We sell teaching and competition robots to schools, universities and clubs. We want to add a small two-legged humanoid with 17 servos, sold as a kit that students build themselves.

1. Volume: 2,000 kits a year. It is a mid-priced product; cost matters, but the kit has to last for years of classes.
2. All 17 joints use the standard-size hobby servo that our customers already stock: case 40.8 x 20 x 38 mm, 55 g, ear holes at 48 x 10 mm, 25-tooth output.
3. Standing height is at most 450 mm. Mass is at most 2.2 kg without the power source.
4. It steps on a flat indoor floor. It must carry its weight on either foot for about a second while the other foot lifts 15 mm.
5. It can squat until its hips are 35 mm lower, and hold that.
6. The head turns at least 80 degrees each way. Each arm rises sideways to at least 140 degrees from hanging.
7. Each hand can push or carry 50 g. It need not grip.
8. Power comes by wire from a 6 V source off the robot. The controller rides on the robot and has at least 25 servo outputs, so that users can add their own.
9. There is a power switch on the robot. If joints jam, the robot must cut the servos' power by itself.
10. Students assemble it with ordinary hand tools, and can replace any servo.
11. Students must be able to rebuild the parts into other robots and bolt on parts of their own.

Processes and suppliers are open.

**Design reasoning**

**Where seventeen servos go**

Stepping needs hip, knee and ankle in the walking direction, and hip and ankle sideways: five servos a leg. Ten are spent, and seven remain. Three an arm (shoulder pitch, shoulder roll, elbow) and one for the head use them up. The alternative is a sixth servo in each leg to turn the foot. That leaves five for both arms and the head, so each arm loses a joint. I keep the arms, and the robot turns by shuffling its feet.

I take servos of 1.47 N m stall torque at 6 V, and count on a third of that, 0.49 N m, for long holds.

Standing on one foot is the hard case. Of 2.0 kg, about 1.5 kg hangs on the standing hip, with its centre some 61 mm inboard: 1.5 x 9.81 x 0.061 = 0.90 N m. With the body shifting I allow 1 N m. The servo can give that briefly but not hold it. Leaning the torso over the standing leg should bring it to about 0.6 N m, an estimate still to be tested. One-footed stances are therefore for a step, not for posing.

The squat is easier. Sinking 35 mm bends thigh and shin about 45 degrees each. Half the robot's weight, 9.8 N, on a 45 mm lever gives 0.44 N m at the knee, just inside the 0.49 N m. The torso stays nearly over the hip pitch axes, so they carry less.

For an arm held straight out, 50 g at 156 mm asks 0.08 N m of the shoulder roll, and the arm itself adds about 0.15 N m. Shoulder pitch sees about as much, the elbow much less, and the head only its own inertia.

**One set of brackets, not one bracket per limb**

I could draw a tailored bracket for every link. It would save screws and some mass, but the pieces would build only this robot. I choose eight sheet shapes, and all but the foot plate share one bolt pattern: an 8 mm bore with four M3 holes on a 14 mm circle. A kit holds 42 of them: 16 servo cradles, seven short, four long and four slanted U brackets, four L brackets, four strips, two foot plates and a waist channel. A ninth shape, the plain plate that backs the controller, stands outside this set.

All 42 are 2 mm 5052-H32 aluminium, with every bend at a 2 mm inside radius so that it doesn't crack, then tumbled and anodised black. A 1.5 mm sheet would keep only 42% of the bending stiffness (0.75 cubed).

**A joint held on both sides**

The simplest joint hangs the next link on the servo's horn alone. At the hip pitch, the 1 N m of a one-footed stance would then tilt the output shaft. If its bearings are 12 mm apart, each sees 83 N. A U bracket that also has a bearing opposite the horn spreads the moment over 54 mm, about 19 N an arm. Fourteen joints get this fork. The head and the two shoulder pitch joints stay on the horn alone. With an arm straight out and loaded, a shoulder horn carries about 0.3 N m of tilt, and about 1.75 N m if the arm pushes until its roll servo stalls. On bearings 12 mm apart that is about 146 N each. This weak spot stays open: the servo's maker must state what the shaft bears, or the yoke needs a second bearing opposite the horn.

A fork that is clamped at both ends would pull on the shaft whenever a bend is off. So the fork is 52 mm inside, and the stack between its arms is 51.5 mm: bearing flange 0.9, post 1, cradle 32, horn face 17.6. The F693ZZ bearing's outer ring slides in an 8.02 mm reamed seat. The horn alone locates the link sideways, and the ring takes up the 0.5 mm.

**Lengths that come from clearances**

The thigh is two cradles on a strip. Each cradle ends 18.5 mm from its bolt pattern, so patterns 37.5 mm apart leave 0.5 mm between them, and the thigh is 58.5 mm from axis to axis. The hip cradle's long end points up and sweeps a 42 mm radius inside its fork. That rules out the short U, whose axis is 30 mm from the base, and calls for the long one at 52 mm.

At the knee a slanted U sets the axis 20 mm to one side. The shin's cross-piece then sits ahead of the knee, with about 20 degrees more room behind the folding thigh than a straight U gives. The shin's brackets lean, so that the knee still stands over the ankle. The same bracket makes the shoulder yoke.

From the floor up: 15.5 mm to the ankle roll axis, 43.5, 63, 58.5 and 82 mm through the leg to the hip roll, 13.5 mm to the waist, then 29 mm of waist, 56 mm of spine and 45 mm of head. That makes 406 mm. The head is simply a servo mounted upside down, whose case turns.

**Feet the ankles can use**

With 19.6 N on one foot, an ankle stalls when the floor's push is 75 mm from its axis. A 62 x 120 mm sole reaches 56 mm ahead of the pitch axis and 64 mm behind it. The worst edge asks 1.25 N m, so the ankle can use the whole sole for a moment, but only 25 mm either way for long. The inner edges stand 15 mm from the robot's middle, so the weight has only a short way to travel.

**Where the sheet works hardest**

A stalled knee bends the thigh strip across its thin direction: about 104 MPa at the bore, where half the moment remains, against a yield of roughly 160 MPa. The shoulder's L bracket is worse off. An arm straight out, pushing on something until the roll servo stalls, exerts 9.4 N at the hand. On a 236 mm lever that is 2.2 N m, or about 150 MPa beside the first screw. Carrying 50 g gives only some 34 MPa. Pushing up off the floor sideways can bend this bracket, or the cradle wall that it is screwed to. Before release the bracket needs thicker sheet or a rib, and the stress in the wall has to be worked out.

**Making them**

Cradles run to 32,000 a year and the three U shapes to 30,000 together. With the L brackets and strips, at 8,000 each, they go through progressive dies. The Us have their bearing seats reamed in line. The 2,000 waist channels, 2,000 board rests and 4,000 foot plates don't earn a die and are laser cut. The waist's flanges are formed over a mandrel, and holes close to bends are drilled afterwards.

**Power and leads**

Seventeen stalled servos draw 34 A, far beyond the 10 A supply terminal. The controller therefore has a latching breaker, which averages the current over 0.4 s and opens above 10 A. It lets the short starting surge through. By estimate it trips in 0.14 s with everything stalled and in 0.7 s with six servos stalled. A single jammed servo draws only 2 A and doesn't trip it. So before release the controller must also measure the current of each output, and open the breaker when one stays near 2 A for a time still to be tested. The circuit that senses 32 outputs, and its room on the board, have still to be worked out, and the model doesn't have them, nor the breaker's own MOSFETs and fuse. Switching off and on resets the breaker. Until then the robot is limp, as the joints have no brakes.

The board has 32 servo outputs and stands behind the torso on two pillars at its upper corners. A screwdriver on the supply terminal presses 45 mm below them. With the lower corners free, a finger would have to back the terminal, and a screwdriver that slips could stab it. So two more pillars at the lower corners carry a rest, a 66 x 28 mm plate of 1.5 mm aluminium that bears on the rear edges of the waist's flanges. It is screwed to the board on the bench, and comes off with it. The headers are open, and a plug can go on the wrong way round; supply is the middle pin, so only signal and ground change places.

Leads run in four spiral-wrapped bundles, one a limb, and each leg's bundle is tied at the shin and the hip link. At full ankle roll only 6 mm is left above the foot's servo, so only flat leads pass there and the wrap starts outside.

**Putting it together**

The 14 pivot posts are pressed into their cradles before packing. Students bolt bare brackets into links, drop in the servos, then slide each fork over its servo and close it with the horn screws and one pivot screw. Screwdrivers, small spanners and a 2 mm hex key do it all. The horn's spline steps by 14.4 degrees, and the rest is trimmed in the controller. The legs' inner pivot screws can't be reached on the finished robot, so each leg is built on the bench, and comes off at the hip for some servo changes.

**Check against the brief**

- 17 standard servos: met.
- 2,000 a year: the processes suit it. Cost: not costed; parts and processes have to be priced before release.
- Height: met, 406 mm. Mass: not shown yet, as 2.0 kg is an estimate close to the 2.2 kg limit; a complete kit with its leads must be weighed.
- One foot for a second, the other lifted 15 mm: torque is enough for a step, about 1 of 1.47 N m at the hip; balance to be tested.
- Squat of 35 mm, held: 0.44 of 0.49 N m by calculation, but that limit is a rule of thumb, so how long the knee servos hold it without overheating is to be tested.
- Head: met, 90 degrees each way. Arms: met, 160 degrees.
- 50 g a hand: met, about 0.23 of 0.49 N m at the shoulder.
- 6 V by wire, switch, 25 outputs: met, with 32 outputs.
- Cut-off in a jam: missed while the total stays below 10 A, as with a single jammed joint, and the user must then switch off; specified above that, with the breaker's parts still to be placed on the board and its trip times to be tested.
- Hand tools and servo replacement: met, though some leg servos need the leg taken off.
- Rebuilding and add-ons: met by the common pattern, though a pressed-in post fixes the end toward which a cradle's shaft lies.
- Years of classes: to be tested. Falls are not calculated, which must be done first, and the L brackets and thigh strips are the first to watch.

design.py (build123d, millimetres) builds the pieces and their assembly, and ends with product, the parts list, where each made piece names the folder of its shop programs. Its other words: bodies: what moves as one, the first standing still; joins: how the copies of a body hold; joints: a tree, each at 0 in the pose drawn; flexible: thin and springy; cables: drawn only; order: each copy with the way it comes from, and how far; show: about six seconds of the product at work; yearly: how many are made in a year; spec: the ratings, loads, sizes and flows of such a product; drives: what moves each axis; tools: tool points with their payload; balances: it walks, flies, swims or balances. Part 1 of 2:

FILE: design.py
"""17-servo biped humanoid kit. The robot faces +y, its right hand is at +x, and the controller hangs on its back."""
from math import acos, atan2, cos, degrees, hypot, radians, sin, sqrt, tan

from build123d import *


# Sheet, and the bolt pattern that all brackets share: 8 mm bore, 4 x M3 on a 14 mm circle
T = 2
BEND_R = 2  # one thickness, so that 5052-H32 bends without cracks
BEND_OUT = BEND_R + T
CORNER_R = 2
STRAP = 25  # width of the U and L brackets and of the strips
BORE = 8
BOLT_CIRCLE = 14
M3_HOLE = 3.2
M2_HOLE = 2.2
M4_HOLE = 4.2

# U brackets: from the base's outer face to the axis
U_SPAN = 56
U_BASE_HOLES = 18.6
U_ARM_HOLES = (19, 36)  # from the axis
SHORT_U = 30
LONG_U = 52
SLANTED_U = 30
SLANT_OFFSET = 20
SLANT_ANGLE = 45
SLANT_R = 20
SLANT_HOLE = 18  # from the axis

# L bracket (from the outer faces to the patterns) and strip
L_LONG = 24.5
L_SHORT = 15.5
STRIP_PITCH = 37.5

# Idler bearing F693ZZ. Its flange lies inside the U and its outer ring slides in the seat, so that the horn alone locates the fork
BEARING_SEAT = 8.02  # reamed, a slip fit
SEAT_LEAD_IN = 0.3  # on the arms' inner faces
FORK_PLAY = 0.5  # between flange and arm, for the scatter of the bends and of the servo's height
BEARING_BORE = 3
BEARING_W = 4
FLANGE_D = 9.5
FLANGE_T = 0.9
INNER_RING_D = 4.6
OUTER_RING_ID = 6.8
SHIELD_DEPTH = 0.25

# Pivot post: a self-clinching standoff M3 x 3, flush inside the cradle's wall; the inner ring is screwed down on its end
POST_D = 4.2  # also the wall's two pivot holes, of which either may take it
POST_L = 3
POST_PROUD = POST_L - T

# Standard-size servo; heights are from the underside of its ears
SERVO_L = 40.8
SERVO_W = 20
SERVO_DOWN = 27
SERVO_TOP = 9.5
SERVO_DECK = 11
SERVO_COLLAR = 12.2
SERVO_SEAMS = (-22, -3)
SERVO_EARS = 54
SERVO_EAR_W = 18.5
SERVO_EAR_T = 2.5
SERVO_EAR_HOLE = 4.5
EAR_PITCH = (48, 10)
OUTPUT = 10.5  # from the middle of the case to the shaft
GROMMET = (3, 6.5, 4)
LEAD_Z = -20
SPLINE_D = 5.9  # 25T servo spline
SPLINE_ROOT = 5.4
SPLINE_TEETH = 25
SPLINE_TOP = 16
SPLINE_LEAD_IN = 0.3  # on the shaft's end and in the horn's socket
CASE_SCREWS = (SERVO_L - 4.4, SERVO_W - 4.4)

# Cradle: x along the servo, y from the wall's outer face toward the horn, z up from the base's underside
CRADLE_L = 58
CRADLE_W = 37
CRADLE_H = 25.5
WALL_L = 41
WING_Y = 8.5
EAR_FACE = 32
EAR_GAP = SERVO_L + 0.4
RELIEF_W = T
AXIS_H = 13.5
ROW_2 = U_SPAN / 2 - T - FORK_PLAY - FLANGE_T - POST_PROUD  # the U's middle plane
ROW_GAP = EAR_PITCH[1]  # the wings repeat the pattern of the servo's ears
ROW_1 = ROW_2 - ROW_GAP

# Disc horn, the servo's stock 25T accessory
HORN_D = 20
HORN_DISC = 3  # one diameter of M3 thread
HORN_H = 5
HORN_HUB = 9
HORN_CHAMFER = 0.3
HORN_FACE = ROW_2 + U_SPAN / 2 - T - EAR_FACE  # above the servo's ears
HORN_WEB = HORN_FACE - SPLINE_TOP
SPLINE_PLAY = 0.04

# Waist channel, open to the back
WAIST_L = 90
WAIST_H = 29
WAIST_D = 42
WAIST_WEB = SHORT_U  # from the flanges' patterns to the web's outer face
WAIST_PITCH = 35
WAIST_WINDOW = 20  # lets a driver reach the spine's screws

# Foot plate, in its cradle's coordinates
FOOT_W = 62
FOOT_HEEL = -30
FOOT_TOE = 90
FOOT_R = 10
FOOT_HOLE = 15
FOOT_HOLE_PITCH = 25
FOOT_HOLE_ROWS = (-12, 50, 74)
FOOT_SINK = 6.6  # 90 degrees, for the head of a DIN 965 M3, whose full cone is 6.3
FOOT_SCREW_HOLE = 4  # so wide that the countersink takes only two thirds of the sheet
FOOT_HEAD_D, FOOT_HEAD_H = 5.6, 1.65  # DIN 965 M3 at its largest
FOOT_HEAD_RIM = FOOT_HEAD_H - (FOOT_HEAD_D - 3) / 2
FOOT_HEAD_SUNK = (FOOT_SINK - FOOT_HEAD_D) / 2 - FOOT_HEAD_RIM  # inside the sole

# Controller
BOARD_L = 66
BOARD_H = 55
BOARD_T = 2  # stiff enough to hang from its two upper screws
BOARD_R = 4
BOARD_HOLES = (2 * (WAIST_PITCH - L_SHORT + T + ROW_1 - BOLT_CIRCLE / 2), 44)
STANDOFF = 8
REST_T = AXIS_H - WAIST_D + WAIST_WEB  # fills the gap between the lower pillars and the edges of the waist's flanges
REST_GAP = 0.5  # below the L brackets and above the hip cradles
REST_DROP = WAIST_H / 2 + L_LONG + OUTPUT - BOARD_HOLES[1]  # from the lower pillars to the waist's middle
PIN_PITCH = 2.54  # 0.1 inch servo header: signal inboard, supply, ground
PIN = 0.64
PIN_HOLE = 1
LEG_HOLE = 1.5
HEADER_ROWS = 5
HEADER_AT = (28.5, 7.6)
TOP_HEADER_COLUMNS = 6
TOP_HEADERS = ((-13.5, 21), (15, 23))
RECEIVER_HEADER = (1, 22)
HEADER_BAR = 2.5
CAN_D = 6.3
LOW_CAN, TALL_CAN = 5.4, 7.7
LOW_CANS_AT = ((15.3, -13), (14.5, 1.5))
TALL_CAN_AT = (1.5, 1.5)
SWITCH = (16, 7, 7.5)
SWITCH_AT = (1.5, -23)
SWITCH_PINS = [(k * 4.7, 0) for k in (-1, 0, 1)]
SWITCH_WINDOW = (8.5, 4.4, 1.5)
SWITCH_KNOB = 4
JUMPER_AT = (10, 12)
JUMPER_H = 6.5
JUMPER_BAR, JUMPER_OUT, JUMPER_TAIL = 2.54, 6, 3  # a stock 1x2 header: its bar, and its pins above the bar and below it
BUZZER = (12, 9.5)
BUZZER_AT = (-16, 7.5)
BUZZER_PINS = [(0, k * 3.8) for k in (-1, 1)]
PLUG_H = 14

# Supply terminal: a stock two-pole block at 5.08 mm, whose rating sets the board's fuse and breaker
TERMINAL_AMPS = 10
TERMINAL_AT = (16.5, -22.8)
TERMINAL_PITCH = 5.08
TERMINAL_PINS = [(k * TERMINAL_PITCH / 2, 0) for k in (-1, 1)]
TERMINAL_FRONT, TERMINAL_BACK = 4, 3.6  # from the pins
TERMINAL_H = 10
TERMINAL_PIN_D, TERMINAL_PIN_L = 1, 3.8
TERMINAL_HOLE = 1.3
TERMINAL_CAGE = (3.8, 4.8, 5.2)
TERMINAL_FLOOR = 1.2
TERMINAL_SEAT = TERMINAL_FLOOR + TERMINAL_CAGE[2]  # under the screws' heads
TERMINAL_ROOF = 1.2  # of the cage, tapped
TERMINAL_SCREW = (2.5, 1.8)
TERMINAL_HEAD = (3.6, 1.8)

# Fasteners
NUT_M3 = (5.5, 2.4)
NUT_M4 = (7, 3.2)
FOOT_NUT = (5.5, 3.7)
FOOT_NUT_FLANGE = (8, 0.7)  # serrated: it spans the wing's M4 hole, and needs no spanner

# Leads, wrap and ties
CORE_D = 1.3
WRAP_D = 10
WRAP_SEAM = 0.8  # between two turns
SLEEVE_D = 7  # the wrap round a single lead
TIE_W = 2.5
TIE_T = 1
TIE_BUNDLE = 7  # from the hole in the U's arm to the middle of the bundle

# Drives at 6 V: stall torque (a third of it can be held for long) and speed without load
STALL = 1.47
SPEED = 460

# Range from the upright stance, and the angle as it stands (left, right); positive is forward, outward or bent.
# The ranges are the controller's, within the servos' 180 degrees; a hip rolls past 6 inward only while the other leg gives way
# On one foot the hip roll and the knee hold about 0.6 N m, and 1 N m if the torso stays upright: that stance is for a step of a second, not for holding
AXES = {
    "shoulder pitch": ((-90, 90), (30, -27)),
    "shoulder roll": ((0, 160), (17, 4)),
    "elbow": ((-90, 90), (-7, -2)),
    "hip roll": ((-15, 70), (0, 0)),
    "hip pitch": ((-80, 80), (3, 6)),
    "knee": ((-5, 100), (-4, 1)),
    "ankle pitch": ((-60, 60), (-7, -5)),
    "ankle roll": ((-30, 30), (0, 0)),
    "head": ((-90, 90), (0, 0)),
}
THIGH = STRIP_PITCH + 2 * OUTPUT
SHIN = hypot(SLANT_OFFSET, SLANTED_U + SHORT_U)
HIP_OUT = WAIST_PITCH + OUTPUT  # from the middle to the hip's roll axis
HIP_LINK = SHORT_U + LONG_U
ANKLE_LINK = AXIS_H + SHORT_U


# Hole lists, as (x, y, diameter)
def ring(x, y, d=M3_HOLE, start=0):
    return [(x + BOLT_CIRCLE / 2 * cos(radians(a)), y + BOLT_CIRCLE / 2 * sin(radians(a)), d) for a in range(start, start + 360, 90)]


def pattern(x, y, start=0, bore=BORE):
    return [(x, y, bore), *ring(x, y, start=start)]


def grid(pitch_x, rows, d):
    return [(k * pitch_x / 2, y, d) for y in rows for k in (-1, 1)]


def arm_holes(reach):
    return pattern(0, reach, bore=BEARING_SEAT) + ring(0, reach, M2_HOLE, 45) + [(0, reach - far, M3_HOLE) for far in U_ARM_HOLES if far < reach]


SLANT = Vector(sin(radians(SLANT_ANGLE)), cos(radians(SLANT_ANGLE)))
SLANTED_ARM_HOLES = pattern(SLANT_OFFSET, SLANTED_U, SLANT_ANGLE, BEARING_SEAT) + [(SLANT_OFFSET - SLANT_HOLE * SLANT.X, SLANTED_U - SLANT_HOLE * SLANT.Y, M3_HOLE)]
U_HOLES = pattern(0, 0) + [(0, k * U_BASE_HOLES, M3_HOLE) for k in (-1, 1)]
WING_HOLES = grid(EAR_PITCH[0], (ROW_1, ROW_2), M4_HOLE)
CRADLE_HOLES = pattern(0, ROW_1) + pattern(-OUTPUT, ROW_2) + pattern(OUTPUT, ROW_2) + WING_HOLES
WALL_HOLES = [hole for x in (-OUTPUT, OUTPUT) for hole in pattern(x, AXIS_H, bore=POST_D)]
EAR_HOLES = grid(EAR_PITCH[0], (AXIS_H - EAR_PITCH[1] / 2, AXIS_H + EAR_PITCH[1] / 2), M4_HOLE)
STRIP_HOLES = pattern(-STRIP_PITCH / 2, 0) + pattern(STRIP_PITCH / 2, 0)
WEB_HOLES = [hole for k in (-1, 0, 1) for hole in pattern(k * WAIST_PITCH, WAIST_H / 2)]
TOP_FLANGE_HOLES = [hole for k in (-1, 0, 1) for hole in pattern(k * WAIST_PITCH, 0)]
BOTTOM_FLANGE_HOLES = pattern(-WAIST_PITCH, 0) + pattern(WAIST_PITCH, 0) + [(0, 0, WAIST_WINDOW)]
FOOT_HOLES = grid(FOOT_HOLE_PITCH, FOOT_HOLE_ROWS, FOOT_HOLE)
HEADERS = [(i * HEADER_AT[0], k * HEADER_AT[1]) for i in (-1, 1) for k in (1, -1)]


def holes(spots, plane=Plane.XY):
    with BuildSketch(plane) as sketch:
        for x, y, d in spots:
            with Locations((x, y)):
                Circle(d / 2)
    return sketch.sketch


def round_leg(reach, plane):
    """The outline of a leg that ends in a half round about its pattern."""
    with BuildSketch(plane) as sketch:
        Rectangle(STRAP, reach, align=(Align.CENTER, Align.MIN))
        with Locations((0, reach)):
            Circle(STRAP / 2)
    return sketch.sketch


def slant_corner(edge):
    """Height at which the slanted arm's edge (-1 outer, 1 inner) leaves the base's width."""
    return SLANTED_U - SLANT_OFFSET / tan(radians(SLANT_ANGLE)) - edge * STRAP / 2 * tan(radians(SLANT_ANGLE / 2))


def slanted_leg(plane):
    axis, across = Vector(SLANT_OFFSET, SLANTED_U), Vector(SLANT.Y, -SLANT.X) * STRAP / 2
    with BuildSketch(plane) as sketch:
        with BuildLine():
            Polyline(axis + across, (STRAP / 2, slant_corner(1)), (STRAP / 2, 0), (-STRAP / 2, 0))
            FilletPolyline((-STRAP / 2, 0), (-STRAP / 2, slant_corner(-1)), axis - across, radius=SLANT_R)
            ThreePointArc(axis - across, axis + SLANT * STRAP / 2, axis + across)
        make_face()
    return sketch.sketch


def bent_angle(y, z, reach_y, height):
    """Section across x of a sheet bent up: its outer corner at (y, z), its foot reach_y long (either way)."""
    inward = 1 if reach_y > 0 else -1
    with BuildSketch(Plane.YZ) as sketch:
        with BuildLine():
            FilletPolyline((y + reach_y, z), (y, z), (y, z + height), radius=BEND_OUT)
            FilletPolyline((y + reach_y, z + T), (y + inward * T, z + T), (y + inward * T, z + height), radius=BEND_R)
            Line((y + reach_y, z), (y + reach_y, z + T))
            Line((y, z + height), (y + inward * T, z + height))
        make_face()
    return sketch.sketch


def u_bracket(leg, leg_holes):
    """The base's outer face lies on z = 0, the arms rise at y = +-U_SPAN / 2."""
    with BuildPart() as bracket:
        extrude(bent_angle(U_SPAN / 2, 0, -U_SPAN / 2, LONG_U + STRAP), amount=U_SPAN, both=True)
        mirror(about=Plane.XZ)
        extrude(leg, amount=U_SPAN, both=True, mode=Mode.INTERSECT)
        extrude(holes(leg_holes, Plane.XZ), amount=U_SPAN, both=True, mode=Mode.SUBTRACT)
        extrude(holes(U_HOLES), amount=T, mode=Mode.SUBTRACT)
        x, z, _ = leg_holes[0]
        with Locations(*[Location((x, k * (U_SPAN / 2 - T), z), (k * 90, 0, 0)) for k in (-1, 1)]):
            CounterSinkHole(BEARING_SEAT / 2, BEARING_SEAT / 2 + SEAT_LEAD_IN, T, counter_sink_angle=90)
    return bracket.part


def make_short_u():
    return u_bracket(round_leg(SHORT_U, Plane.XZ), arm_holes(SHORT_U))


def make_long_u():
    return u_bracket(round_leg(LONG_U, Plane.XZ), arm_holes(LONG_U))


def make_slanted_u():
    return u_bracket(slanted_leg(Plane.XZ), SLANTED_ARM_HOLES)


def make_cradle():
    ear_root = EAR_FACE - BEND_OUT
    with BuildPart() as cradle:
        with BuildSketch() as base:
            with Locations((0, WING_Y)):
                Rectangle(CRADLE_L, ear_root - WING_Y, align=(Align.CENTER, Align.MIN))
                Rectangle(EAR_GAP - 2 * RELIEF_W, CRADLE_W - WING_Y, align=(Align.CENTER, Align.MIN))
            fillet(base.vertices().group_by(Axis.Y)[0] + base.vertices().group_by(Axis.Y)[-1], CORNER_R)
            with Locations((0, ear_root)), GridLocations(EAR_GAP - RELIEF_W, 0, 2, 1):
                Circle(RELIEF_W / 2, mode=Mode.SUBTRACT)  # bend reliefs
        extrude(amount=T)
        extrude(bent_angle(0, 0, WING_Y, CRADLE_H), amount=WALL_L / 2, both=True)
        for x in (-CRADLE_L / 2, EAR_GAP / 2):
            extrude(Pos(x, 0, 0) * bent_angle(EAR_FACE, 0, -BEND_OUT - T, CRADLE_H), amount=(CRADLE_L - EAR_GAP) / 2, dir=(1, 0, 0))
        fillet(cradle.edges().filter_by(Axis.Y).group_by(Axis.Z)[-1], CORNER_R)
        extrude(holes(CRADLE_HOLES), amount=T, mode=Mode.SUBTRACT)
        extrude(holes(WALL_HOLES, Plane.XZ), amount=-T, mode=Mode.SUBTRACT)
        extrude(holes(EAR_HOLES, Plane.XZ.offset(-EAR_FACE)), amount=T, mode=Mode.SUBTRACT)
    return cradle.part


def make_l_bracket():
    """The outer corner lies on the x axis; the long leg rises, the short one points to +y."""
    with BuildPart() as bracket:
        extrude(bent_angle(0, 0, L_SHORT + STRAP, L_LONG + STRAP), amount=STRAP, both=True)
        extrude(round_leg(L_LONG, Plane.XZ), amount=2 * STRAP, both=True, mode=Mode.INTERSECT)
        extrude(round_leg(L_SHORT, Plane.XY), amount=2 * STRAP, mode=Mode.INTERSECT)
        extrude(holes(pattern(0, L_LONG), Plane.XZ), amount=-T, mode=Mode.SUBTRACT)
        extrude(holes(pattern(0, L_SHORT)), amount=T, mode=Mode.SUBTRACT)
    return bracket.part


def make_strip():
    with BuildPart() as strip:
        with BuildSketch():
            SlotCenterToCenter(STRIP_PITCH, STRAP)
        extrude(amount=T)
        extrude(holes(STRIP_HOLES), amount=T, mode=Mode.SUBTRACT)
    return strip.part


def make_waist_channel():
    """The origin lies on the underside, below the middle pattern of the flanges."""
    with BuildPart() as waist:
        extrude(bent_angle(WAIST_WEB, 0, -WAIST_D, WAIST_H / 2), amount=WAIST_L / 2, both=True)
        mirror(about=Plane.XY.offset(WAIST_H / 2))
        fillet(waist.edges().filter_by(Axis.Z).group_by(Axis.Y)[0], CORNER_R)
        extrude(holes(WEB_HOLES, Plane.XZ.offset(-WAIST_WEB)), amount=T, mode=Mode.SUBTRACT)
        extrude(holes(BOTTOM_FLANGE_HOLES), amount=T, mode=Mode.SUBTRACT)
        extrude(holes(TOP_FLANGE_HOLES, Plane.XY.offset(WAIST_H)), amount=-T, mode=Mode.SUBTRACT)
    return waist.part


def make_foot_plate():
    """The sole lies on z = 0."""
    with BuildPart() as foot:
        with BuildSketch():
            with Locations((0, (FOOT_HEEL + FOOT_TOE) / 2)):
                RectangleRounded(FOOT_W, FOOT_TOE - FOOT_HEEL, FOOT_R)
        extrude(amount=T)
        extrude(holes(FOOT_HOLES), amount=T, mode=Mode.SUBTRACT)
        with Locations(*[Location((x, y, 0), (180, 0, 0)) for x, y, _ in WING_HOLES]):
            CounterSinkHole(FOOT_SCREW_HOLE / 2, FOOT_SINK / 2, counter_sink_angle=90)
    return foot.part


def spline_points(play=0):
    """Tips and roots of the 25T spline."""
    step = 180 / SPLINE_TEETH
    radii = [((SPLINE_D, SPLINE_ROOT)[k % 2] + play) / 2 for k in range(2 * SPLINE_TEETH)]
    return [(r * cos(radians(k * step)), r * sin(radians(k * step))) for k, r in enumerate(radii)]


def make_horn():
    """The face that bears on the bracket lies on z = 0, the hub below it."""
    with BuildPart() as horn:
        with BuildSketch(Plane.XZ) as section:
            Polygon((M3_HOLE / 2, 0), (M3_HOLE / 2, -HORN_H), (HORN_HUB / 2, -HORN_H), (HORN_HUB / 2, -HORN_DISC),
                    (HORN_D / 2, -HORN_DISC), (HORN_D / 2, 0), align=None)
            chamfer(section.vertices().group_by(Axis.X)[-1] + section.vertices().group_by(Axis.Y)[0].sort_by(Axis.X)[-1:], HORN_CHAMFER)
        revolve(axis=Axis.Z)
        with BuildSketch(Plane.XY.offset(-HORN_H)):
            Polygon(*spline_points(SPLINE_PLAY), align=None)
        extrude(amount=HORN_H - HORN_WEB, mode=Mode.SUBTRACT)
        with Locations((0, 0, -HORN_H)):
            Cone(SPLINE_D / 2 + SPLINE_LEAD_IN, SPLINE_D / 2 + SPLINE_LEAD_IN - 1, 1, align=(Align.CENTER, Align.CENTER, Align.MIN), mode=Mode.SUBTRACT)
        with PolarLocations(BOLT_CIRCLE / 2, 4):
            Hole(3 / 2)  # M3
    return horn.part


def header_pins(columns, rows):
    return [((i - (columns - 1) / 2) * PIN_PITCH, ((rows - 1) / 2 - k) * PIN_PITCH) for k in range(rows) for i in range(columns)]


def make_controller_board():
    with BuildPart() as board:
        with BuildSketch():
            RectangleRounded(BOARD_L, BOARD_H, BOARD_R)
            with GridLocations(*BOARD_HOLES, 2, 2):
                Circle(M3_HOLE / 2, mode=Mode.SUBTRACT)
            for spots, columns, rows in ((HEADERS, 3, HEADER_ROWS), (TOP_HEADERS, TOP_HEADER_COLUMNS, 3), ([RECEIVER_HEADER], 3, 3), ([JUMPER_AT], 2, 1)):
                with Locations(*spots), Locations(*header_pins(columns, rows)):
                    Circle(PIN_HOLE / 2, mode=Mode.SUBTRACT)
            for spot, pins, hole in ((SWITCH_AT, SWITCH_PINS, LEG_HOLE), (TERMINAL_AT, TERMINAL_PINS, TERMINAL_HOLE), (BUZZER_AT, BUZZER_PINS, PIN_HOLE)):
                with Locations(spot), Locations(*pins):
                    Circle(hole / 2, mode=Mode.SUBTRACT)
        extrude(amount=BOARD_T)
    return board.part


def make_board_rest():
    """Its holes lie on y = 0; it bears on the edges of the waist's flanges, so that the terminal's screws can be tightened."""
    with BuildPart() as rest:
        with BuildSketch():
            with Locations((0, -REST_DROP)):
                RectangleRounded(BOARD_L, WAIST_H - 2 * REST_GAP, CORNER_R)
            with GridLocations(BOARD_HOLES[0], 0, 2, 1):
                Circle(M3_HOLE / 2, mode=Mode.SUBTRACT)
        extrude(amount=REST_T)
    return rest.part


def make_servo_case():
    """The shaft is the z axis, the ears' underside lies on z = 0 and the lead leaves at +x."""
    near_end = SERVO_L / 2 - OUTPUT
    with BuildPart() as case:
        with BuildSketch(Plane.XY.offset(-SERVO_DOWN)):
            with Locations((-OUTPUT, 0)):
                RectangleRounded(SERVO_L, SERVO_W, 1)
        extrude(amount=SERVO_DOWN + SERVO_TOP)
        chamfer(case.edges().group_by(Axis.Z)[0], 0.6)
        with Locations(Location((near_end - SERVO_L, 0, SERVO_TOP), (0, 45, 0))):
            Box(3, SERVO_W, 3, mode=Mode.SUBTRACT)  # bevel over the motor's pinion
        for z in SERVO_SEAMS:  # between bottom, middle and top
            with BuildSketch(Plane.XY.offset(z)):
                with Locations((-OUTPUT, 0)):
                    Rectangle(SERVO_L + 1, SERVO_W + 1)
                    RectangleRounded(SERVO_L - 0.4, SERVO_W - 0.4, 0.8, mode=Mode.SUBTRACT)
            extrude(amount=0.25, mode=Mode.SUBTRACT)
        with BuildSketch():  # slotted ears
            with Locations((-OUTPUT, 0)):
                RectangleRounded(SERVO_EARS, SERVO_EAR_W, 1.5)
                with GridLocations(*EAR_PITCH, 2, 2):
                    Circle(SERVO_EAR_HOLE / 2, mode=Mode.SUBTRACT)
                with GridLocations(SERVO_EARS, EAR_PITCH[1], 2, 2):
                    Rectangle(4, 2.5, mode=Mode.SUBTRACT)
        extrude(amount=SERVO_EAR_T)
        with BuildSketch(Plane.XZ):  # a rib on each ear
            with Locations((-OUTPUT, SERVO_EAR_T)):
                Trapezoid(SERVO_EARS - 1, 2, 18, align=(Align.CENTER, Align.MIN))
        extrude(amount=0.7, both=True)
        with BuildSketch(Plane.XY.offset(SERVO_TOP)):  # raised deck over the gears
            Circle(9)
            with Locations((-13, 0)):
                RectangleRounded(26, 17, 1.5)
        extrude(amount=SERVO_DECK - SERVO_TOP)
        with BuildSketch(Plane.XY.offset(SERVO_DECK)):  # recess for the label
            with Locations((-18, 0)):
                RectangleRounded(11, 15, 1)
        extrude(amount=-0.2, mode=Mode.SUBTRACT)
        with Locations((0, 0, SERVO_DECK)):  # collar over the top bearing
            Cone(6.5, 6, SERVO_COLLAR - SERVO_DECK, align=(Align.CENTER, Align.CENTER, Align.MIN))
        with Locations((0, 0, SERVO_COLLAR)):
            Hole(SPLINE_D / 2 + 0.05, 4)
        with Locations((near_end, 0, LEAD_Z)):  # rubber grommet
            Box(*GROMMET, align=(Align.MIN, Align.CENTER, Align.CENTER))
        with Locations(Location((-OUTPUT, 0, -SERVO_DOWN), (180, 0, 0))), GridLocations(*CASE_SCREWS, 2, 2):  # four case screws, in notches at the corners
            Box(5, 5, 3, mode=Mode.SUBTRACT)
            with Locations((0, 0, -1.5)):
                Cylinder(1.8, 1.2, align=(Align.CENTER, Align.CENTER, Align.MIN))
            Box(2.2, 0.5, 2, mode=Mode.SUBTRACT)
            Box(0.5, 2.2, 2, mode=Mode.SUBTRACT)
    return case.part


def make_servo_output():
    with BuildPart() as output:
        with Locations((0, 0, SERVO_COLLAR)):
            Cylinder(SPLINE_D / 2, 4, align=(Align.CENTER, Align.CENTER, Align.MAX))
        with BuildSketch(Plane.XY.offset(SERVO_COLLAR)):
            Polygon(*spline_points(), align=None)
        extrude(amount=SPLINE_TOP - SERVO_COLLAR)
        with BuildSketch(Plane.XZ) as tip:
            Rectangle(SPLINE_D / 2 + SPLINE_LEAD_IN, SPLINE_TOP, align=Align.MIN)
            chamfer(tip.vertices().group_by(Axis.Y)[-1].sort_by(Axis.X)[-1], 2 * SPLINE_LEAD_IN)
        revolve(axis=Axis.Z, mode=Mode.INTERSECT)
        with Locations((0, 0, SPLINE_TOP)):
            Hole(3 / 2, 6)  # M3
    return output.part


def make_bearing_outer_ring():
    """The flanged face lies on z = 0."""
    with BuildPart() as outer:
        with BuildSketch(Plane.XZ):
            Polygon((OUTER_RING_ID / 2, 0), (FLANGE_D / 2, 0), (FLANGE_D / 2, FLANGE_T), (BORE / 2, FLANGE_T), (BORE / 2, BEARING_W - 0.3),
                    (BORE / 2 - 0.3, BEARING_W), (OUTER_RING_ID / 2, BEARING_W), align=None)
            with Locations((INNER_RING_D / 2 + 0.03, SHIELD_DEPTH)):  # balls and shields
                Rectangle((OUTER_RING_ID - INNER_RING_D) / 2, BEARING_W - 2 * SHIELD_DEPTH, align=Align.MIN)
        revolve(axis=Axis.Z)
    return outer.part


def sleeve(bore, outside, length):
    with BuildPart() as part:
        with BuildSketch():
            Circle(outside / 2)
            Circle(bore / 2, mode=Mode.SUBTRACT)
        extrude(amount=length)
    return part.part


def make_bearing_inner_ring():
    return sleeve(BEARING_BORE, INNER_RING_D, BEARING_W)


def make_pivot_post():
    """Its head, which is pressed into the sheet, lies on z = 0."""
    return sleeve(3, POST_D, POST_L)


def cross_recess(top, width, depth):
    with BuildPart() as recess:
        with BuildSketch(Plane.XY.offset(top)):
            Rectangle(width, width / 4)
            Rectangle(width / 4, width)
        extrude(amount=-depth)
        with Locations((0, 0, top)):
            Cone(width / 5, width / 2 + 0.1, depth, align=(Align.CENTER, Align.CENTER, Align.MAX), mode=Mode.INTERSECT)
    return recess.part


def pan_screw(d, length, head_d, head_h):
    with BuildPart() as screw:
        Cylinder(head_d / 2, head_h, align=(Align.CENTER, Align.CENTER, Align.MIN))
        fillet(screw.edges().group_by(Axis.Z)[-1], 0.6 * head_h)
        Cylinder(d / 2, length, align=(Align.CENTER, Align.CENTER, Align.MAX))
        chamfer(screw.edges().group_by(Axis.Z)[0], 0.1 * d)
        add(cross_recess(head_h, d, min(0.5 * d, 0.9 * head_h)), mode=Mode.SUBTRACT)
    return screw.part


def make_horn_screw():
    return pan_screw(3, 6, 5.6, 2.4)


def make_disc_screw():
    """It ends flush with the back of the horn's disc."""
    return pan_screw(3, T + HORN_DISC, 5.6, 2.4)


def make_neck_screw():
    """Button head: its 2 mm key reaches it through the bolt holes of the spine's lower arm."""
    with BuildPart() as screw:
        with BuildSketch(Plane.XZ):
            with BuildLine():
                Polyline((1.3, 1.65), (0, 1.65), (0, -T - HORN_DISC), (3 / 2, -T - HORN_DISC), (3 / 2, 0), (5.7 / 2, 0), (5.7 / 2, 0.25))
                RadiusArc((5.7 / 2, 0.25), (1.3, 1.65), -3.3)
            make_face()
        revolve(axis=Axis.Z)
        chamfer(screw.edges().group_by(Axis.Z)[0], 0.3)
        with BuildSketch(Plane.XY.offset(1.65)):
            RegularPolygon(2 / 2, 6, major_radius=False)
        extrude(amount=-1.1, mode=Mode.SUBTRACT)
    return screw.part


def make_pivot_screw():
    return pan_screw(3, 8, 5.6, 2.4)


def make_board_screw():
    return pan_screw(3, 5, 5.6, 2.4)


def make_bracket_screw():
    """Its low head fits under a servo."""
    return pan_screw(3, 7, 5.6, 1)


def make_standoff_screw():
    return pan_screw(3, 6, 5.6, 1)


def make_ear_screw():
    return pan_screw(4, 8, 7, 2.6)


def make_foot_screw():
    """The top of its countersunk head lies on z = 0."""
    with BuildPart() as screw:
        with BuildSketch(Plane.XZ):
            Polygon((0, 0), (0, -8), (3 / 2, -8), (3 / 2, -FOOT_HEAD_H), (FOOT_HEAD_D / 2, -FOOT_HEAD_RIM), (FOOT_HEAD_D / 2, 0), align=None)
        revolve(axis=Axis.Z)
        chamfer(screw.edges().group_by(Axis.Z)[0], 0.3)
        add(cross_recess(0, 3, 1.5), mode=Mode.SUBTRACT)
    return screw.part


def hexagon(d, flats, height):
    with BuildPart() as nut:
        with BuildSketch():
            RegularPolygon(flats / 2, 6, major_radius=False)
            Circle(d / 2, mode=Mode.SUBTRACT)
        extrude(amount=height)
        with BuildSketch(Plane.XZ) as crown:
            Rectangle(0.6 * flats, height, align=Align.MIN)
            chamfer(crown.vertices().group_by(Axis.X)[-1], 0.09 * flats)
        revolve(axis=Axis.Z, mode=Mode.INTERSECT)
    return nut.part


def make_nut_m3():
    return hexagon(3, *NUT_M3)


def make_nut_m4():
    return hexagon(4, *NUT_M4)


def make_foot_nut():
    with BuildPart() as nut:
        with BuildSketch():
            Circle(FOOT_NUT_FLANGE[0] / 2)
            Circle(3 / 2, mode=Mode.SUBTRACT)
        extrude(amount=FOOT_NUT_FLANGE[1])
        add(hexagon(3, *FOOT_NUT))
    return nut.part


def make_standoff():
    return hexagon(3, NUT_M3[0], STANDOFF)


def pin_header(columns, rows):
    """It stands on the board at z = 0."""
    with BuildPart() as header:
        with BuildSketch():
            Rectangle(columns * PIN_PITCH, rows * PIN_PITCH)
        extrude(amount=HEADER_BAR)
        with BuildSketch(Plane.XY.offset(-3)):
            with Locations(*header_pins(columns, rows)):
                Rectangle(PIN, PIN)
        extrude(amount=11.5)
    return header.part


def make_servo_header():
    return pin_header(3, HEADER_ROWS)


def make_top_header():
    return pin_header(TOP_HEADER_COLUMNS, 3)


def make_receiver_header():
    return pin_header(3, 3)


def make_jumper_pins():
    with BuildPart() as pins:
        with BuildSketch(Plane.XY.offset(-JUMPER_TAIL)):
            with Locations(*header_pins(1, 2)):
                Rectangle(PIN, PIN)
        extrude(amount=JUMPER_TAIL + JUMPER_BAR + JUMPER_OUT)
    return pins.part


def make_jumper_header():
    with BuildPart() as bar:
        with BuildSketch():
            Rectangle(PIN_PITCH, 2 * PIN_PITCH)
            with Locations(*header_pins(1, 2)):
                Rectangle(PIN, PIN, mode=Mode.SUBTRACT)
            with GridLocations(PIN_PITCH, 0, 2, 1):  # where the strip snaps
                Rectangle(PIN_PITCH / 4, PIN_PITCH / 4, rotation=45, mode=Mode.SUBTRACT)
        extrude(amount=JUMPER_BAR)
    return bar.part


def make_jumper_cap():
    with BuildPart() as cap:
        Box(2 * PIN_PITCH - 0.1, PIN_PITCH - 0.1, JUMPER_H, align=(Align.CENTER, Align.CENTER, Align.MIN))
        with BuildSketch():
            with Locations(*header_pins(2, 1)):
                Rectangle(PIN, PIN - 0.04)  # the contact pinches the pins
        extrude(amount=JUMPER_H, mode=Mode.SUBTRACT)
        with BuildSketch(Plane.XY.offset(JUMPER_H)):  # open over the contact
            Rectangle(PIN_PITCH + 1.2, 1.2)
        extrude(amount=-1, mode=Mode.SUBTRACT)
    return cap.part


def capacitor(height):
    """A can on its square base; the bevelled corners mark plus."""
    with BuildPart() as can:
        Cylinder(CAN_D / 2, height, align=(Align.CENTER, Align.CENTER, Align.MIN))
        fillet(can.edges().group_by(Axis.Z)[-1], 0.4)
        with BuildSketch() as base:
            Rectangle(CAN_D + 0.3, CAN_D + 0.3)
            chamfer(base.vertices().group_by(Axis.X)[0], 1)
        extrude(amount=1)
    return can.part


def make_low_capacitor():
    return capacitor(LOW_CAN)


def make_tall_capacitor():
    return capacitor(TALL_CAN)


def make_slide_switch():
    with BuildPart() as switch:
        Box(*SWITCH, align=(Align.CENTER, Align.CENTER, Align.MIN))
        fillet(switch.edges().filter_by(Axis.X).group_by(Axis.Z)[-1], 0.5)
        with Locations((0, 0, SWITCH[2])):
            Box(*SWITCH_WINDOW, align=(Align.CENTER, Align.CENTER, Align.MAX), mode=Mode.SUBTRACT)
        with GridLocations(SWITCH[0], 0, 2, 1):  # notches in the frame's ends, for the contact plate's lugs
            Box(0.8, 2.5, 1.5, align=(Align.CENTER, Align.CENTER, Align.MIN), mode=Mode.SUBTRACT)
        with Locations(*SWITCH_PINS):
            Box(0.6, 1.2, 4, align=(Align.CENTER, Align.CENTER, Align.MAX))
    return switch.part


def make_switch_knob():
    length, width, depth = SWITCH_WINDOW
    with BuildPart() as knob:
        with Locations((0, 0, SWITCH[2] - depth)):
            Box(length, width, depth - 0.5, align=(Align.CENTER, Align.CENTER, Align.MIN))
            with Locations((SWITCH_KNOB / 2, 0)):
                Box(SWITCH_KNOB, SWITCH_KNOB, depth + 3, align=(Align.CENTER, Align.CENTER, Align.MIN))
        chamfer(knob.edges().group_by(Axis.Z)[-1], 0.3)
    return knob.part


def make_terminal():
    """The housing; the supply's wires come in from -y."""
    with BuildPart() as housing:
        with BuildSketch(Plane.YZ):
            Polygon((-TERMINAL_FRONT, 0), (TERMINAL_BACK, 0), (TERMINAL_BACK, TERMINAL_SEAT), (TERMINAL_BACK - 1.2, TERMINAL_H),
                    (1.4 - TERMINAL_FRONT, TERMINAL_H), (-TERMINAL_FRONT, TERMINAL_SEAT), align=None)
        extrude(amount=TERMINAL_PITCH, both=True)
        with Locations((0, 0, TERMINAL_H)):  # groove between the poles
            Box(0.5, 4, 1.6, mode=Mode.SUBTRACT)
        with Locations(*TERMINAL_PINS):
            with Locations((0, TERMINAL_CAGE[1] / 2, TERMINAL_FLOOR)):  # room for the cage, open to the wire
                Box(TERMINAL_CAGE[0], 2 * TERMINAL_FRONT, TERMINAL_CAGE[2], align=(Align.CENTER, Align.MAX, Align.MIN), mode=Mode.SUBTRACT)
            with Locations((0, 0, TERMINAL_H)):
                Hole(TERMINAL_HEAD[0] / 2 + 0.1, TERMINAL_H - TERMINAL_SEAT)
            with Locations(Location((0, TERMINAL_BACK, (TERMINAL_SEAT + TERMINAL_H) / 2), (-90, 0, 0))):  # probe holes in the sloping back
                Hole(0.5, 1.4)
            Cylinder(TERMINAL_PIN_D / 2 + 0.05, 2 * TERMINAL_SEAT, mode=Mode.SUBTRACT)
    return housing.part


def make_terminal_clamps():
    width, depth, height = TERMINAL_CAGE
    with BuildPart() as clamps:
        with Locations(*TERMINAL_PINS), Locations((0, 0, TERMINAL_FLOOR)):
            Box(width, depth, height, align=(Align.CENTER, Align.CENTER, Align.MIN))
            Cylinder(TERMINAL_PIN_D / 2, TERMINAL_FLOOR + TERMINAL_PIN_L, align=(Align.CENTER, Align.CENTER, Align.MAX))
            with Locations((0, 0, height - TERMINAL_ROOF)):  # the wire's way
                Box(width - 1.4, depth, height - 2, align=(Align.CENTER, Align.CENTER, Align.MAX), mode=Mode.SUBTRACT)
                Cylinder(TERMINAL_SCREW[0] / 2, TERMINAL_ROOF, align=(Align.CENTER, Align.CENTER, Align.MIN), mode=Mode.SUBTRACT)
    return clamps.part


def make_terminal_screws():
    with BuildPart() as screws:
        with Locations(*TERMINAL_PINS), Locations((0, 0, TERMINAL_SEAT)):
            Cylinder(TERMINAL_SCREW[0] / 2, TERMINAL_SCREW[1], align=(Align.CENTER, Align.CENTER, Align.MAX))
            Cylinder(TERMINAL_HEAD[0] / 2, TERMINAL_HEAD[1], align=(Align.CENTER, Align.CENTER, Align.MIN))
            with Locations((0, 0, TERMINAL_HEAD[1])):
                Box(0.6, TERMINAL_HEAD[0] + 1, 1.6, mode=Mode.SUBTRACT)  # slot
    return screws.part


def make_buzzer():
    with BuildPart() as buzzer:
        Cylinder(BUZZER[0] / 2, BUZZER[1], align=(Align.CENTER, Align.CENTER, Align.MIN))
        fillet(buzzer.edges().group_by(Axis.Z)[-1], 0.5)
        with Locations((0, 0, BUZZER[1])):
            Hole(1, 2)
        with Locations(*BUZZER_PINS):
            Cylinder(0.3, 4, align=(Align.CENTER, Align.CENTER, Align.MAX))
    return buzzer.part


def make_servo_plug():
    """Three-way JR housing. The open headers don't key it: its bevels mark which way round it goes, and its supply is the middle pin."""
    with BuildPart() as plug:
        with BuildSketch() as section:
            Rectangle(3 * PIN_PITCH + 0.2, PIN_PITCH - 0.1)
            chamfer(section.vertices().group_by(Axis.Y)[-1], 0.6)
        extrude(amount=PLUG_H)
        with BuildSketch():
            with GridLocations(PIN_PITCH, 0, 3, 1):
                Rectangle(PIN, PIN - 0.04)  # the contacts pinch the pins
        extrude(amount=7, mode=Mode.SUBTRACT)
        with Locations((0, -PIN_PITCH / 2, 6)), GridLocations(PIN_PITCH, 0, 3, 1):
            Box(1.4, 0.8, 5, mode=Mode.SUBTRACT)  # windows of the contacts' catches
    return plug.part


def make_cable_tie():
    """Drawn tight through a hole in a U's arm, at the origin, round the arm's edge and the bundle; y = 0 is the arm's outer face."""
    bundle, r = Vector(TIE_BUNDLE, WRAP_D / 2), WRAP_D / 2
    with BuildPart() as tie:
        with BuildSketch(Plane.XY.offset(-TIE_W / 2)):
            for grow, mode in ((TIE_T, Mode.ADD), (0, Mode.SUBTRACT)):
                with BuildLine():
                    arc = CenterArc(bundle, r + grow, 10, 155)
                    Polyline(arc @ 1, (TIE_T / 2 - grow, 0), (TIE_T / 2 - grow, -T - grow), (STRAP / 2 + grow, -T - grow), (STRAP / 2 + grow, 0), arc @ 0)
                make_face(mode=mode)
        extrude(amount=TIE_W)
        with Locations(bundle), PolarLocations(r + 1.8, 1, start_angle=35):
            Box(3.5, 4.5, 4.5)  # ratchet head
    return tie.part


# ---- Skeleton: points and directions are those of the upright stance, from the middle of the waist's underside
X, Y, Z = Vector(1, 0, 0), Vector(0, 1, 0), Vector(0, 0, 1)
SIDES = {"left": -1, "right": 1}
poses, joints, axes = {"torso": Location()}, [], {}


def frame(at, y, z):
    return Plane(origin=at, x_dir=y.cross(z), z_dir=z).location


def point(place, at):
    return (place * Pos(at)).position


def turned(place, way):
    return [round(v, 4) for v in point(place, way) - place.position]


def hinge(side, kind, on, moves, at, axis):
    """Turns the link that moves to its angle, and notes the joint."""
    (low, high), angles = AXES[kind]
    name, angle = f"{side} {kind}".strip(), angles[side == "right"]
    poses[moves] = poses[on] * Pos(at) * Location((0, 0, 0), axis, angle) * Pos(-at)
    axes[name] = at
    joints.append((name, on, moves, at, axis, [low - angle, high - angle]))


SPINE_TOP = Z * (WAIST_H + U_SPAN)
hinge("", "head", "torso", "head", SPINE_TOP, Z)
for side, s in SIDES.items():
    out = X * s
    shoulder = out * (WAIST_PITCH - L_SHORT + T + ROW_2 + U_SPAN / 2 - T) + Z * (WAIST_H + L_LONG + 2 * OUTPUT)
    arm = shoulder + out * SLANTED_U + Z * SLANT_OFFSET
    hip = out * HIP_OUT + Y * ROW_GAP - Z * AXIS_H
    thigh = hip - Z * HIP_LINK
    ankle = thigh - Z * (THIGH + SHIN)
    hinge(side, "shoulder pitch", "torso", f"{side} yoke", shoulder, X)
    hinge(side, "shoulder roll", f"{side} yoke", f"{side} upper arm", arm, Y * -s)
    hinge(side, "elbow", f"{side} upper arm", f"{side} forearm", arm - Z * (2 * OUTPUT + L_LONG + LONG_U), Y * -s)
    hinge(side, "hip roll", "torso", f"{side} hip", hip, Y * -s)
    hinge(side, "hip pitch", f"{side} hip", f"{side} thigh", thigh, X)
    hinge(side, "knee", f"{side} thigh", f"{side} shin", thigh - Z * THIGH, -X)
    hinge(side, "ankle pitch", f"{side} shin", f"{side} ankle", ankle, X)
    hinge(side, "ankle roll", f"{side} ankle", f"{side} foot", ankle - out * ROW_GAP - Y * OUTPUT - Z * ANKLE_LINK, Y * -s)

lift = AXIS_H + T - min(point(poses[f"{side} foot"], axes[f"{side} ankle roll"]).Z for side in SIDES)
poses = {body: Pos(0, 0, lift) * pose for body, pose in poses.items()}

# ---- Copies, in the order of assembly
copies, order, joins, drives = {}, [], [], {}
FLIP = Rot(180, 0, 0)


def copy(piece, body, place):
    copies.setdefault(piece, []).append((body, poses[body] * place))
    return f"{piece}-{len(copies[piece])}"


def places(piece):
    return [place for _, place in copies[piece]]


def put(steps, piece, body, spots, way=Z, travel=30):
    """Adds copies and their step; way is in the piece's own coordinates."""
    names = [copy(piece, body, spot) for spot in spots]
    steps.append({"put": list(names), "from": turned(poses[body] * spots[0], way), "travel": travel})
    return names

def bolt(steps, body, face, spots=ring(0, 0), travel=10):
    """Screws and nuts through two sheets; the heads bear on z = 0 of face."""
    put(steps, "Bracket screw", body, [face * Pos(x, y, 0) for x, y, _ in spots], travel=travel)
    put(steps, "Nut M3", body, [face * Pos(x, y, -2 * T) * FLIP * Rot(0, 0, 30 * (abs(x) > 1)) for x, y, _ in spots], travel=4)


def cradle_at(axis, horn, up, end):
    """The cradle whose servo drives that axis: its horn looks to horn, its open side to up, its shaft lies toward end."""
    return frame(axis - horn * ROW_2 - up * AXIS_H - end * OUTPUT, horn, up)


def output_at(face, horn, clock):
    return Plane(origin=face - horn * HORN_FACE, x_dir=clock, z_dir=horn).location


def servo(steps, joint, body, driven, cradle, end, clock):
    """A servo in its cradle, with ear screws and horn; the horn's holes lie along clock."""
    horn = Vector(turned(cradle, Y))
    face = point(cradle, (0, EAR_FACE + HORN_FACE, AXIS_H)) + end * OUTPUT
    drives[joint] = [copy("Servo case", body, output_at(face, horn, end)), copy("Servo output", driven, output_at(face, horn, clock))]
    steps.append({"put": drives[joint], "from": turned(poses[body] * cradle, Z), "travel": 30})
    for row in (EAR_HOLES[:2], EAR_HOLES[2:]):
        put(steps, "Nut M4", body, [cradle * Plane(origin=(x, EAR_FACE - T, z), x_dir=Z, z_dir=-Y).location for x, z, _ in row], X, 25)
    put(steps, "Ear screw", body, [cradle * frame(Vector(x, EAR_FACE + SERVO_EAR_T, z), Z, Y) for x, z, _ in EAR_HOLES], travel=15)
    seat = output_at(face, horn, clock) * Pos(0, 0, HORN_FACE)
    put(steps, "Horn", driven, [seat], travel=10)
    return seat


def horn_screws(steps, body, seat):
    put(steps, "Horn screw", body, [seat], travel=10)
    put(steps, "Disc screw", body, [seat * Pos(x, y, T) for x, y, _ in ring(0, 0)], travel=10)


def idler_at(axis, horn):
    """On the outside of the cradle's wall, z away from it."""
    return Plane(origin=axis - horn * ROW_2, x_dir=Z, z_dir=-horn).location


def put_cradle(steps, body, cradle, idler):
    """A cradle whose servo works in a fork: its post is pressed into the bare wall first."""
    pressing = []
    sheet, = put(pressing, "Cradle", body, [cradle])
    post, = put(pressing, "Pivot post", body, [idler * Pos(0, 0, -T)], -Z, 6)
    joins.append([post, sheet, "press"])
    steps.extend([{"group": f"{sheet} with post", "steps": pressing}, {"put": [f"@{sheet} with post"], "from": turned(poses[body] * cradle, Z), "travel": 30}])


def hang(steps, link, link_steps, way, cradle_body, u_body, idler, seat):
    """Sets the bearing in the fork, slides the finished link on to its joint, and closes the joint at horn and idler.
    The bearing waits with its flange against the arm, which leaves the fork its play, until the pivot screw draws it on to the post."""
    rings = [copy(f"Bearing {kind} ring", body, idler * Pos(0, 0, POST_PROUD)) for kind, body in (("outer", u_body), ("inner", cradle_body))]
    (link_steps if link == u_body else steps).append({"put": rings, "from": turned(poses[u_body] * idler, -Z), "travel": 10})
    steps.extend([{"group": link, "steps": link_steps}, {"put": [f"@{link}"], "from": turned(poses[link], way), "travel": 60}])
    horn_screws(steps, u_body, seat)
    put(steps, "Pivot screw", cradle_body, [idler * Pos(0, 0, POST_PROUD + BEARING_W)], travel=12)


def build_torso():
    """Waist, shoulder and hip servos, spine and head. Gives the horns' seats."""
    seats, shoulders, hips = {}, {}, {}
    put(order, "Waist channel", "torso", [Location()])
    spine, seat = [], Plane(origin=SPINE_TOP, x_dir=-Y, z_dir=-Z).location
    # The head's servo stands upside down: its output is fast to the spine, and its case is the head
    drives["head"] = [copy("Servo output", "torso", seat * Pos(0, 0, -HORN_FACE)), copy("Servo case", "head", seat * Pos(0, 0, -HORN_FACE))]
    spine.append({"put": drives["head"]})
    put(spine, "Horn", "torso", [seat], travel=10)
    put(spine, "Horn screw", "torso", [seat], travel=10)
    put(spine, "Short U", "torso", [frame(Y * SHORT_U + Z * (WAIST_H + U_SPAN / 2), Z, -Y)], -Y)
    put(spine, "Neck screw", "torso", [seat * Pos(x, y, T) for x, y, _ in ring(0, 0)], travel=10)
    order.extend([{"group": "spine", "steps": spine}, {"put": ["@spine"], "from": list(Z), "travel": 70}])
    bolt(order, "torso", Pos(0, 0, WAIST_H - T) * FLIP, travel=40)

    for side, s in SIDES.items():
        steps, angle = [], frame(X * s * (WAIST_PITCH - L_SHORT) + Z * WAIST_H, X * s, Z)
        shoulders[side] = cradle_at(axes[f"{side} shoulder pitch"] - X * s * (U_SPAN / 2 - T), X * s, Y, Z)
        post = shoulders[side] * Pos(0, ROW_1 - BOLT_CIRCLE / 2, 0)
        put(steps, "L bracket", "torso", [angle])
        put(steps, "Cradle", "torso", [shoulders[side]], Y, 50)
        bolt(steps, "torso", angle * frame(Vector(0, 2 * T, L_LONG), Z, Y), ring(0, 0)[1::2])
        put(steps, "Standoff", "torso", [post * FLIP])
        put(steps, "Standoff screw", "torso", [post * Pos(0, 0, T)])
        order.extend([{"group": f"{side} shoulder", "steps": steps}, {"put": [f"@{side} shoulder"], "from": list(X * s), "travel": 40}])
        bolt(order, "torso", angle * Pos(0, L_SHORT, T))

    for side, s in SIDES.items():
        hips[side] = cradle_at(axes[f"{side} hip roll"], Y, -Z, X * s)
        put_cradle(order, "torso", hips[side], idler_at(axes[f"{side} hip roll"], Y))
        bolt(order, "torso", hips[side] * Pos(0, ROW_1, T))
    for side, s in SIDES.items():
        seats[f"{side} yoke"] = servo(order, f"{side} shoulder pitch", "torso", f"{side} yoke", shoulders[side], Z, Z)
        seats[f"{side} hip"] = servo(order, f"{side} hip roll", "torso", f"{side} hip", hips[side], X * s, Z)
    return seats


def build_arm(side, s, shoulder_seat):
    out = X * s
    yoke, upper, fore = (f"{side} {link}" for link in ("yoke", "upper arm", "forearm"))
    shoulder, roll, elbow = (axes[f"{side} {kind}"] for kind in ("shoulder pitch", "shoulder roll", "elbow"))
    roll_idler, elbow_idler = idler_at(roll, Y), idler_at(elbow, Y)

    put(order, "Slanted U", yoke, [frame(shoulder, Y * -s, out)])
    horn_screws(order, yoke, shoulder_seat)

    steps, cradle = [], cradle_at(roll, Y, -out, Z)
    angle = frame(elbow + Z * LONG_U + out * L_SHORT, -out, Z)
    put(steps, "Long U", upper, [frame(elbow + Z * LONG_U, Y, -Z)])
    put(steps, "L bracket", upper, [angle])
    bolt(steps, upper, angle * Pos(0, L_SHORT, -T) * FLIP)
    put_cradle(steps, upper, cradle, roll_idler)
    bolt(steps, upper, angle * frame(Vector(0, 2 * T, L_LONG), Z, Y))
    seat = servo(steps, f"{side} shoulder roll", upper, yoke, cradle, Z, out * SLANT.Y + Z * SLANT.X)
    hang(order, upper, steps, out, upper, yoke, roll_idler, seat)

    steps, cradle = [], cradle_at(elbow, Y, -out, Z)
    hand = Plane(origin=elbow + out * AXIS_H - Z * (2 * OUTPUT + STRIP_PITCH / 2), x_dir=Z, z_dir=out).location
    put_cradle(steps, fore, cradle, elbow_idler)
    put(steps, "Strip", fore, [hand])
    bolt(steps, fore, hand * Pos(STRIP_PITCH / 2, 0, -T) * FLIP)
    seat = servo(steps, f"{side} elbow", fore, upper, cradle, Z, Z)
    hang(order, fore, steps, -Z, fore, upper, elbow_idler, seat)
    return {"on": f"Strip-{len(copies['Strip'])}", "at": list(point(poses[fore] * hand, (-STRIP_PITCH / 2, 0, T / 2))), "payload_kg": 0.05}


def build_leg(side, s, hip_seat):
    """The leg is finished on the bench, where a driver reaches its inner pivot screws, and then hung at the hip."""
    out = X * s
    hip, thigh, shin, ankle, foot = (f"{side} {link}" for link in ("hip", "thigh", "shin", "ankle", "foot"))
    roll, pitch, knee, flex, rock = (axes[f"{side} {kind}"] for kind in ("hip roll", "hip pitch", "knee", "ankle pitch", "ankle roll"))
    pitch_idler, knee_idler, flex_idler, rock_idler = idler_at(pitch, out), idler_at(knee, out), idler_at(flex, out), idler_at(rock, Y)
    rake = Vector(0, SLANT_OFFSET, SLANTED_U + SHORT_U).normalized()  # the shin's brackets lean, so that the knee stands over the ankle

    leg, base = [], frame(roll - Z * SHORT_U, Y, Z)
    put(leg, "Short U", hip, [base])
    hip_u, = put(leg, "Long U", hip, [frame(base.position, out, -Z)])
    bolt(leg, hip, base * Pos(0, 0, T))

    steps, strip = [], Plane(origin=pitch + Y * AXIS_H - Z * STRIP_PITCH / 2, x_dir=Z, z_dir=Y).location
    cradles = [cradle_at(axis, out, -Y, -Z) for axis in (pitch, knee)]
    put(steps, "Strip", thigh, [strip])
    for cradle, idler, k in zip(cradles, (pitch_idler, knee_idler), (1, -1)):
        put_cradle(steps, thigh, cradle, idler)
        bolt(steps, thigh, strip * Pos(k * STRIP_PITCH / 2, 0, -T) * FLIP, ring(0, 0)[::2])
    seat = servo(steps, f"{side} hip pitch", thigh, hip, cradles[0], -Z, Z)
    knee_seat = servo(steps, f"{side} knee", thigh, shin, cradles[1], -Z, rake.rotate(Axis.X, SLANT_ANGLE))
    hang(leg, thigh, steps, -Z, thigh, hip, pitch_idler, seat)

    steps, base = [], frame(flex + rake * SHORT_U, X, rake)
    put(steps, "Slanted U", shin, [base])
    shin_u, = put(steps, "Short U", shin, [frame(base.position, out, -rake)])
    bolt(steps, shin, base * Pos(0, 0, T))
    hang(leg, shin, steps, -Z, thigh, shin, knee_idler, knee_seat)

    steps, cradle = [], cradle_at(flex, out, Z, Y)
    put(steps, "Short U", ankle, [frame(rock + Z * SHORT_U, Y, -Z)])
    put_cradle(steps, ankle, cradle, flex_idler)
    bolt(steps, ankle, cradle * Pos(0, ROW_1, T))
    seat = servo(steps, f"{side} ankle pitch", ankle, shin, cradle, Y, rake)
    hang(leg, ankle, steps, -Z, ankle, shin, flex_idler, seat)

    steps, cradle = [], cradle_at(rock, Y, Z, -out)
    put(steps, "Foot plate", foot, [cradle * Pos(0, 0, -T)])
    put_cradle(steps, foot, cradle, rock_idler)
    put(steps, "Foot screw", foot, [cradle * Pos(x, y, FOOT_HEAD_SUNK - T) * FLIP for x, y, _ in WING_HOLES], travel=12)
    put(steps, "Foot nut", foot, [cradle * Pos(x, y, T) for x, y, _ in WING_HOLES])
    seat = servo(steps, f"{side} ankle roll", foot, ankle, cradle, -out, Z)
    hang(leg, foot, steps, -Z, foot, ankle, rock_idler, seat)
    hang(order, hip, leg, -Z, "torso", hip, idler_at(roll, Y), hip_seat)

    hip_tie = Plane(origin=pitch + Z * U_ARM_HOLES[1] + out * U_SPAN / 2, x_dir=-Y, z_dir=Z * s).location
    shin_tie = Plane(origin=flex + rake * U_ARM_HOLES[0] + out * U_SPAN / 2, x_dir=X.cross(rake), z_dir=rake * s).location
    return [(hip, hip_u, hip_tie), (shin, shin_u, shin_tie)]


# The header rows that are in use, from the top of each side: shoulder pitch, head, shoulder roll, elbow, then the leg from the hip down
CHANNELS = {"shoulder pitch": 0, "shoulder roll": 2, "elbow": 4, "head": 1, "hip roll": 5, "hip pitch": 6, "knee": 7, "ankle pitch": 8, "ankle roll": 9}
BOARD = frame(Vector(0, -AXIS_H - STANDOFF, WAIST_H + L_LONG + OUTPUT - BOARD_HOLES[1] / 2), Z, -Y)


def plug_at(s, kind):
    """The signal pins lie inboard on both sides, so the left plugs go in turned half round."""
    block, row = divmod(CHANNELS[kind], HEADER_ROWS)
    return BOARD * Pos(s * HEADER_AT[0], (1 - 2 * block) * HEADER_AT[1] + ((HEADER_ROWS - 1) / 2 - row) * PIN_PITCH, BOARD_T + HEADER_BAR) * Rot(0, 0, 180 * (s < 0))


def build_controller():
    steps = []
    board, = put(steps, "Controller board", "torso", [BOARD])
    headers = put(steps, "Servo header", "torso", [BOARD * Pos(x, y, BOARD_T) for x, y in HEADERS])
    soldered = list(headers)
    for piece, spots in (("Top header", TOP_HEADERS), ("Receiver header", [RECEIVER_HEADER]), ("Low capacitor", LOW_CANS_AT),
                         ("Tall capacitor", [TALL_CAN_AT]), ("Buzzer", [BUZZER_AT])):
        soldered += put(steps, piece, "torso", [BOARD * Pos(x, y, BOARD_T) for x, y in spots])
    for unit, spot, turn in ((("Slide switch", "Switch knob"), SWITCH_AT, 0), (("Terminal clamps", "Terminal", "Terminal screws"), TERMINAL_AT, 0),
                             (("Jumper pins", "Jumper header"), JUMPER_AT, 90)):
        parts = [copy(piece, "torso", BOARD * Pos(*spot, BOARD_T) * Rot(Z=turn)) for piece in unit]
        steps.append({"put": parts, "from": list(-Y), "travel": 30})
        soldered.append(parts[0])
    joins.extend([part, board, "solder"] for part in soldered)
    cap, = put(steps, "Jumper cap", "torso", [BOARD * Pos(*JUMPER_AT, BOARD_T + JUMPER_BAR)])
    joins.append([cap, "Jumper pins-1", "press"])  # its sprung contact grips the pins
    corners = [BOARD * Pos(k * BOARD_HOLES[0] / 2, -BOARD_HOLES[1] / 2, 0) for k in (-1, 1)]
    put(steps, "Standoff", "torso", [corner * FLIP for corner in corners])
    put(steps, "Board screw", "torso", [corner * Pos(0, 0, BOARD_T) for corner in corners], travel=10)
    put(steps, "Board rest", "torso", [BOARD * Pos(0, -BOARD_HOLES[1] / 2, -STANDOFF - REST_T)], -Z)
    put(steps, "Standoff screw", "torso", [corner * Pos(0, 0, -STANDOFF - REST_T) * FLIP for corner in corners])
    order.extend([{"group": "controller", "steps": steps}, {"put": ["@controller"], "from": list(-Y), "travel": 40}])
    put(order, "Board screw", "torso", [BOARD * Pos(k * BOARD_HOLES[0] / 2, BOARD_HOLES[1] / 2, BOARD_T) for k in (-1, 1)])
    for s in SIDES.values():
        for kind, channel in CHANNELS.items():
            if kind != "head" or s < 0:
                plug, = put(order, "Servo plug", "torso", [plug_at(s, kind)])
                joins.append([plug, headers[(s + 1) + channel // HEADER_ROWS], "press"])  # sprung contacts grip the pins, and the plug pulls off by hand


seats = build_torso()
ties = {side: build_leg(side, s, seats[f"{side} hip"]) for side, s in SIDES.items()}
hands = [build_arm(side, s, seats[f"{side} yoke"]) for side, s in SIDES.items()]
build_controller()
for body, u, place in ties["left"] + ties["right"]:
    tie = copy("Cable tie", body, place)
    order.append({"put": [tie], "in_place": "tied"})
    joins.append([tie, u, "tie"])
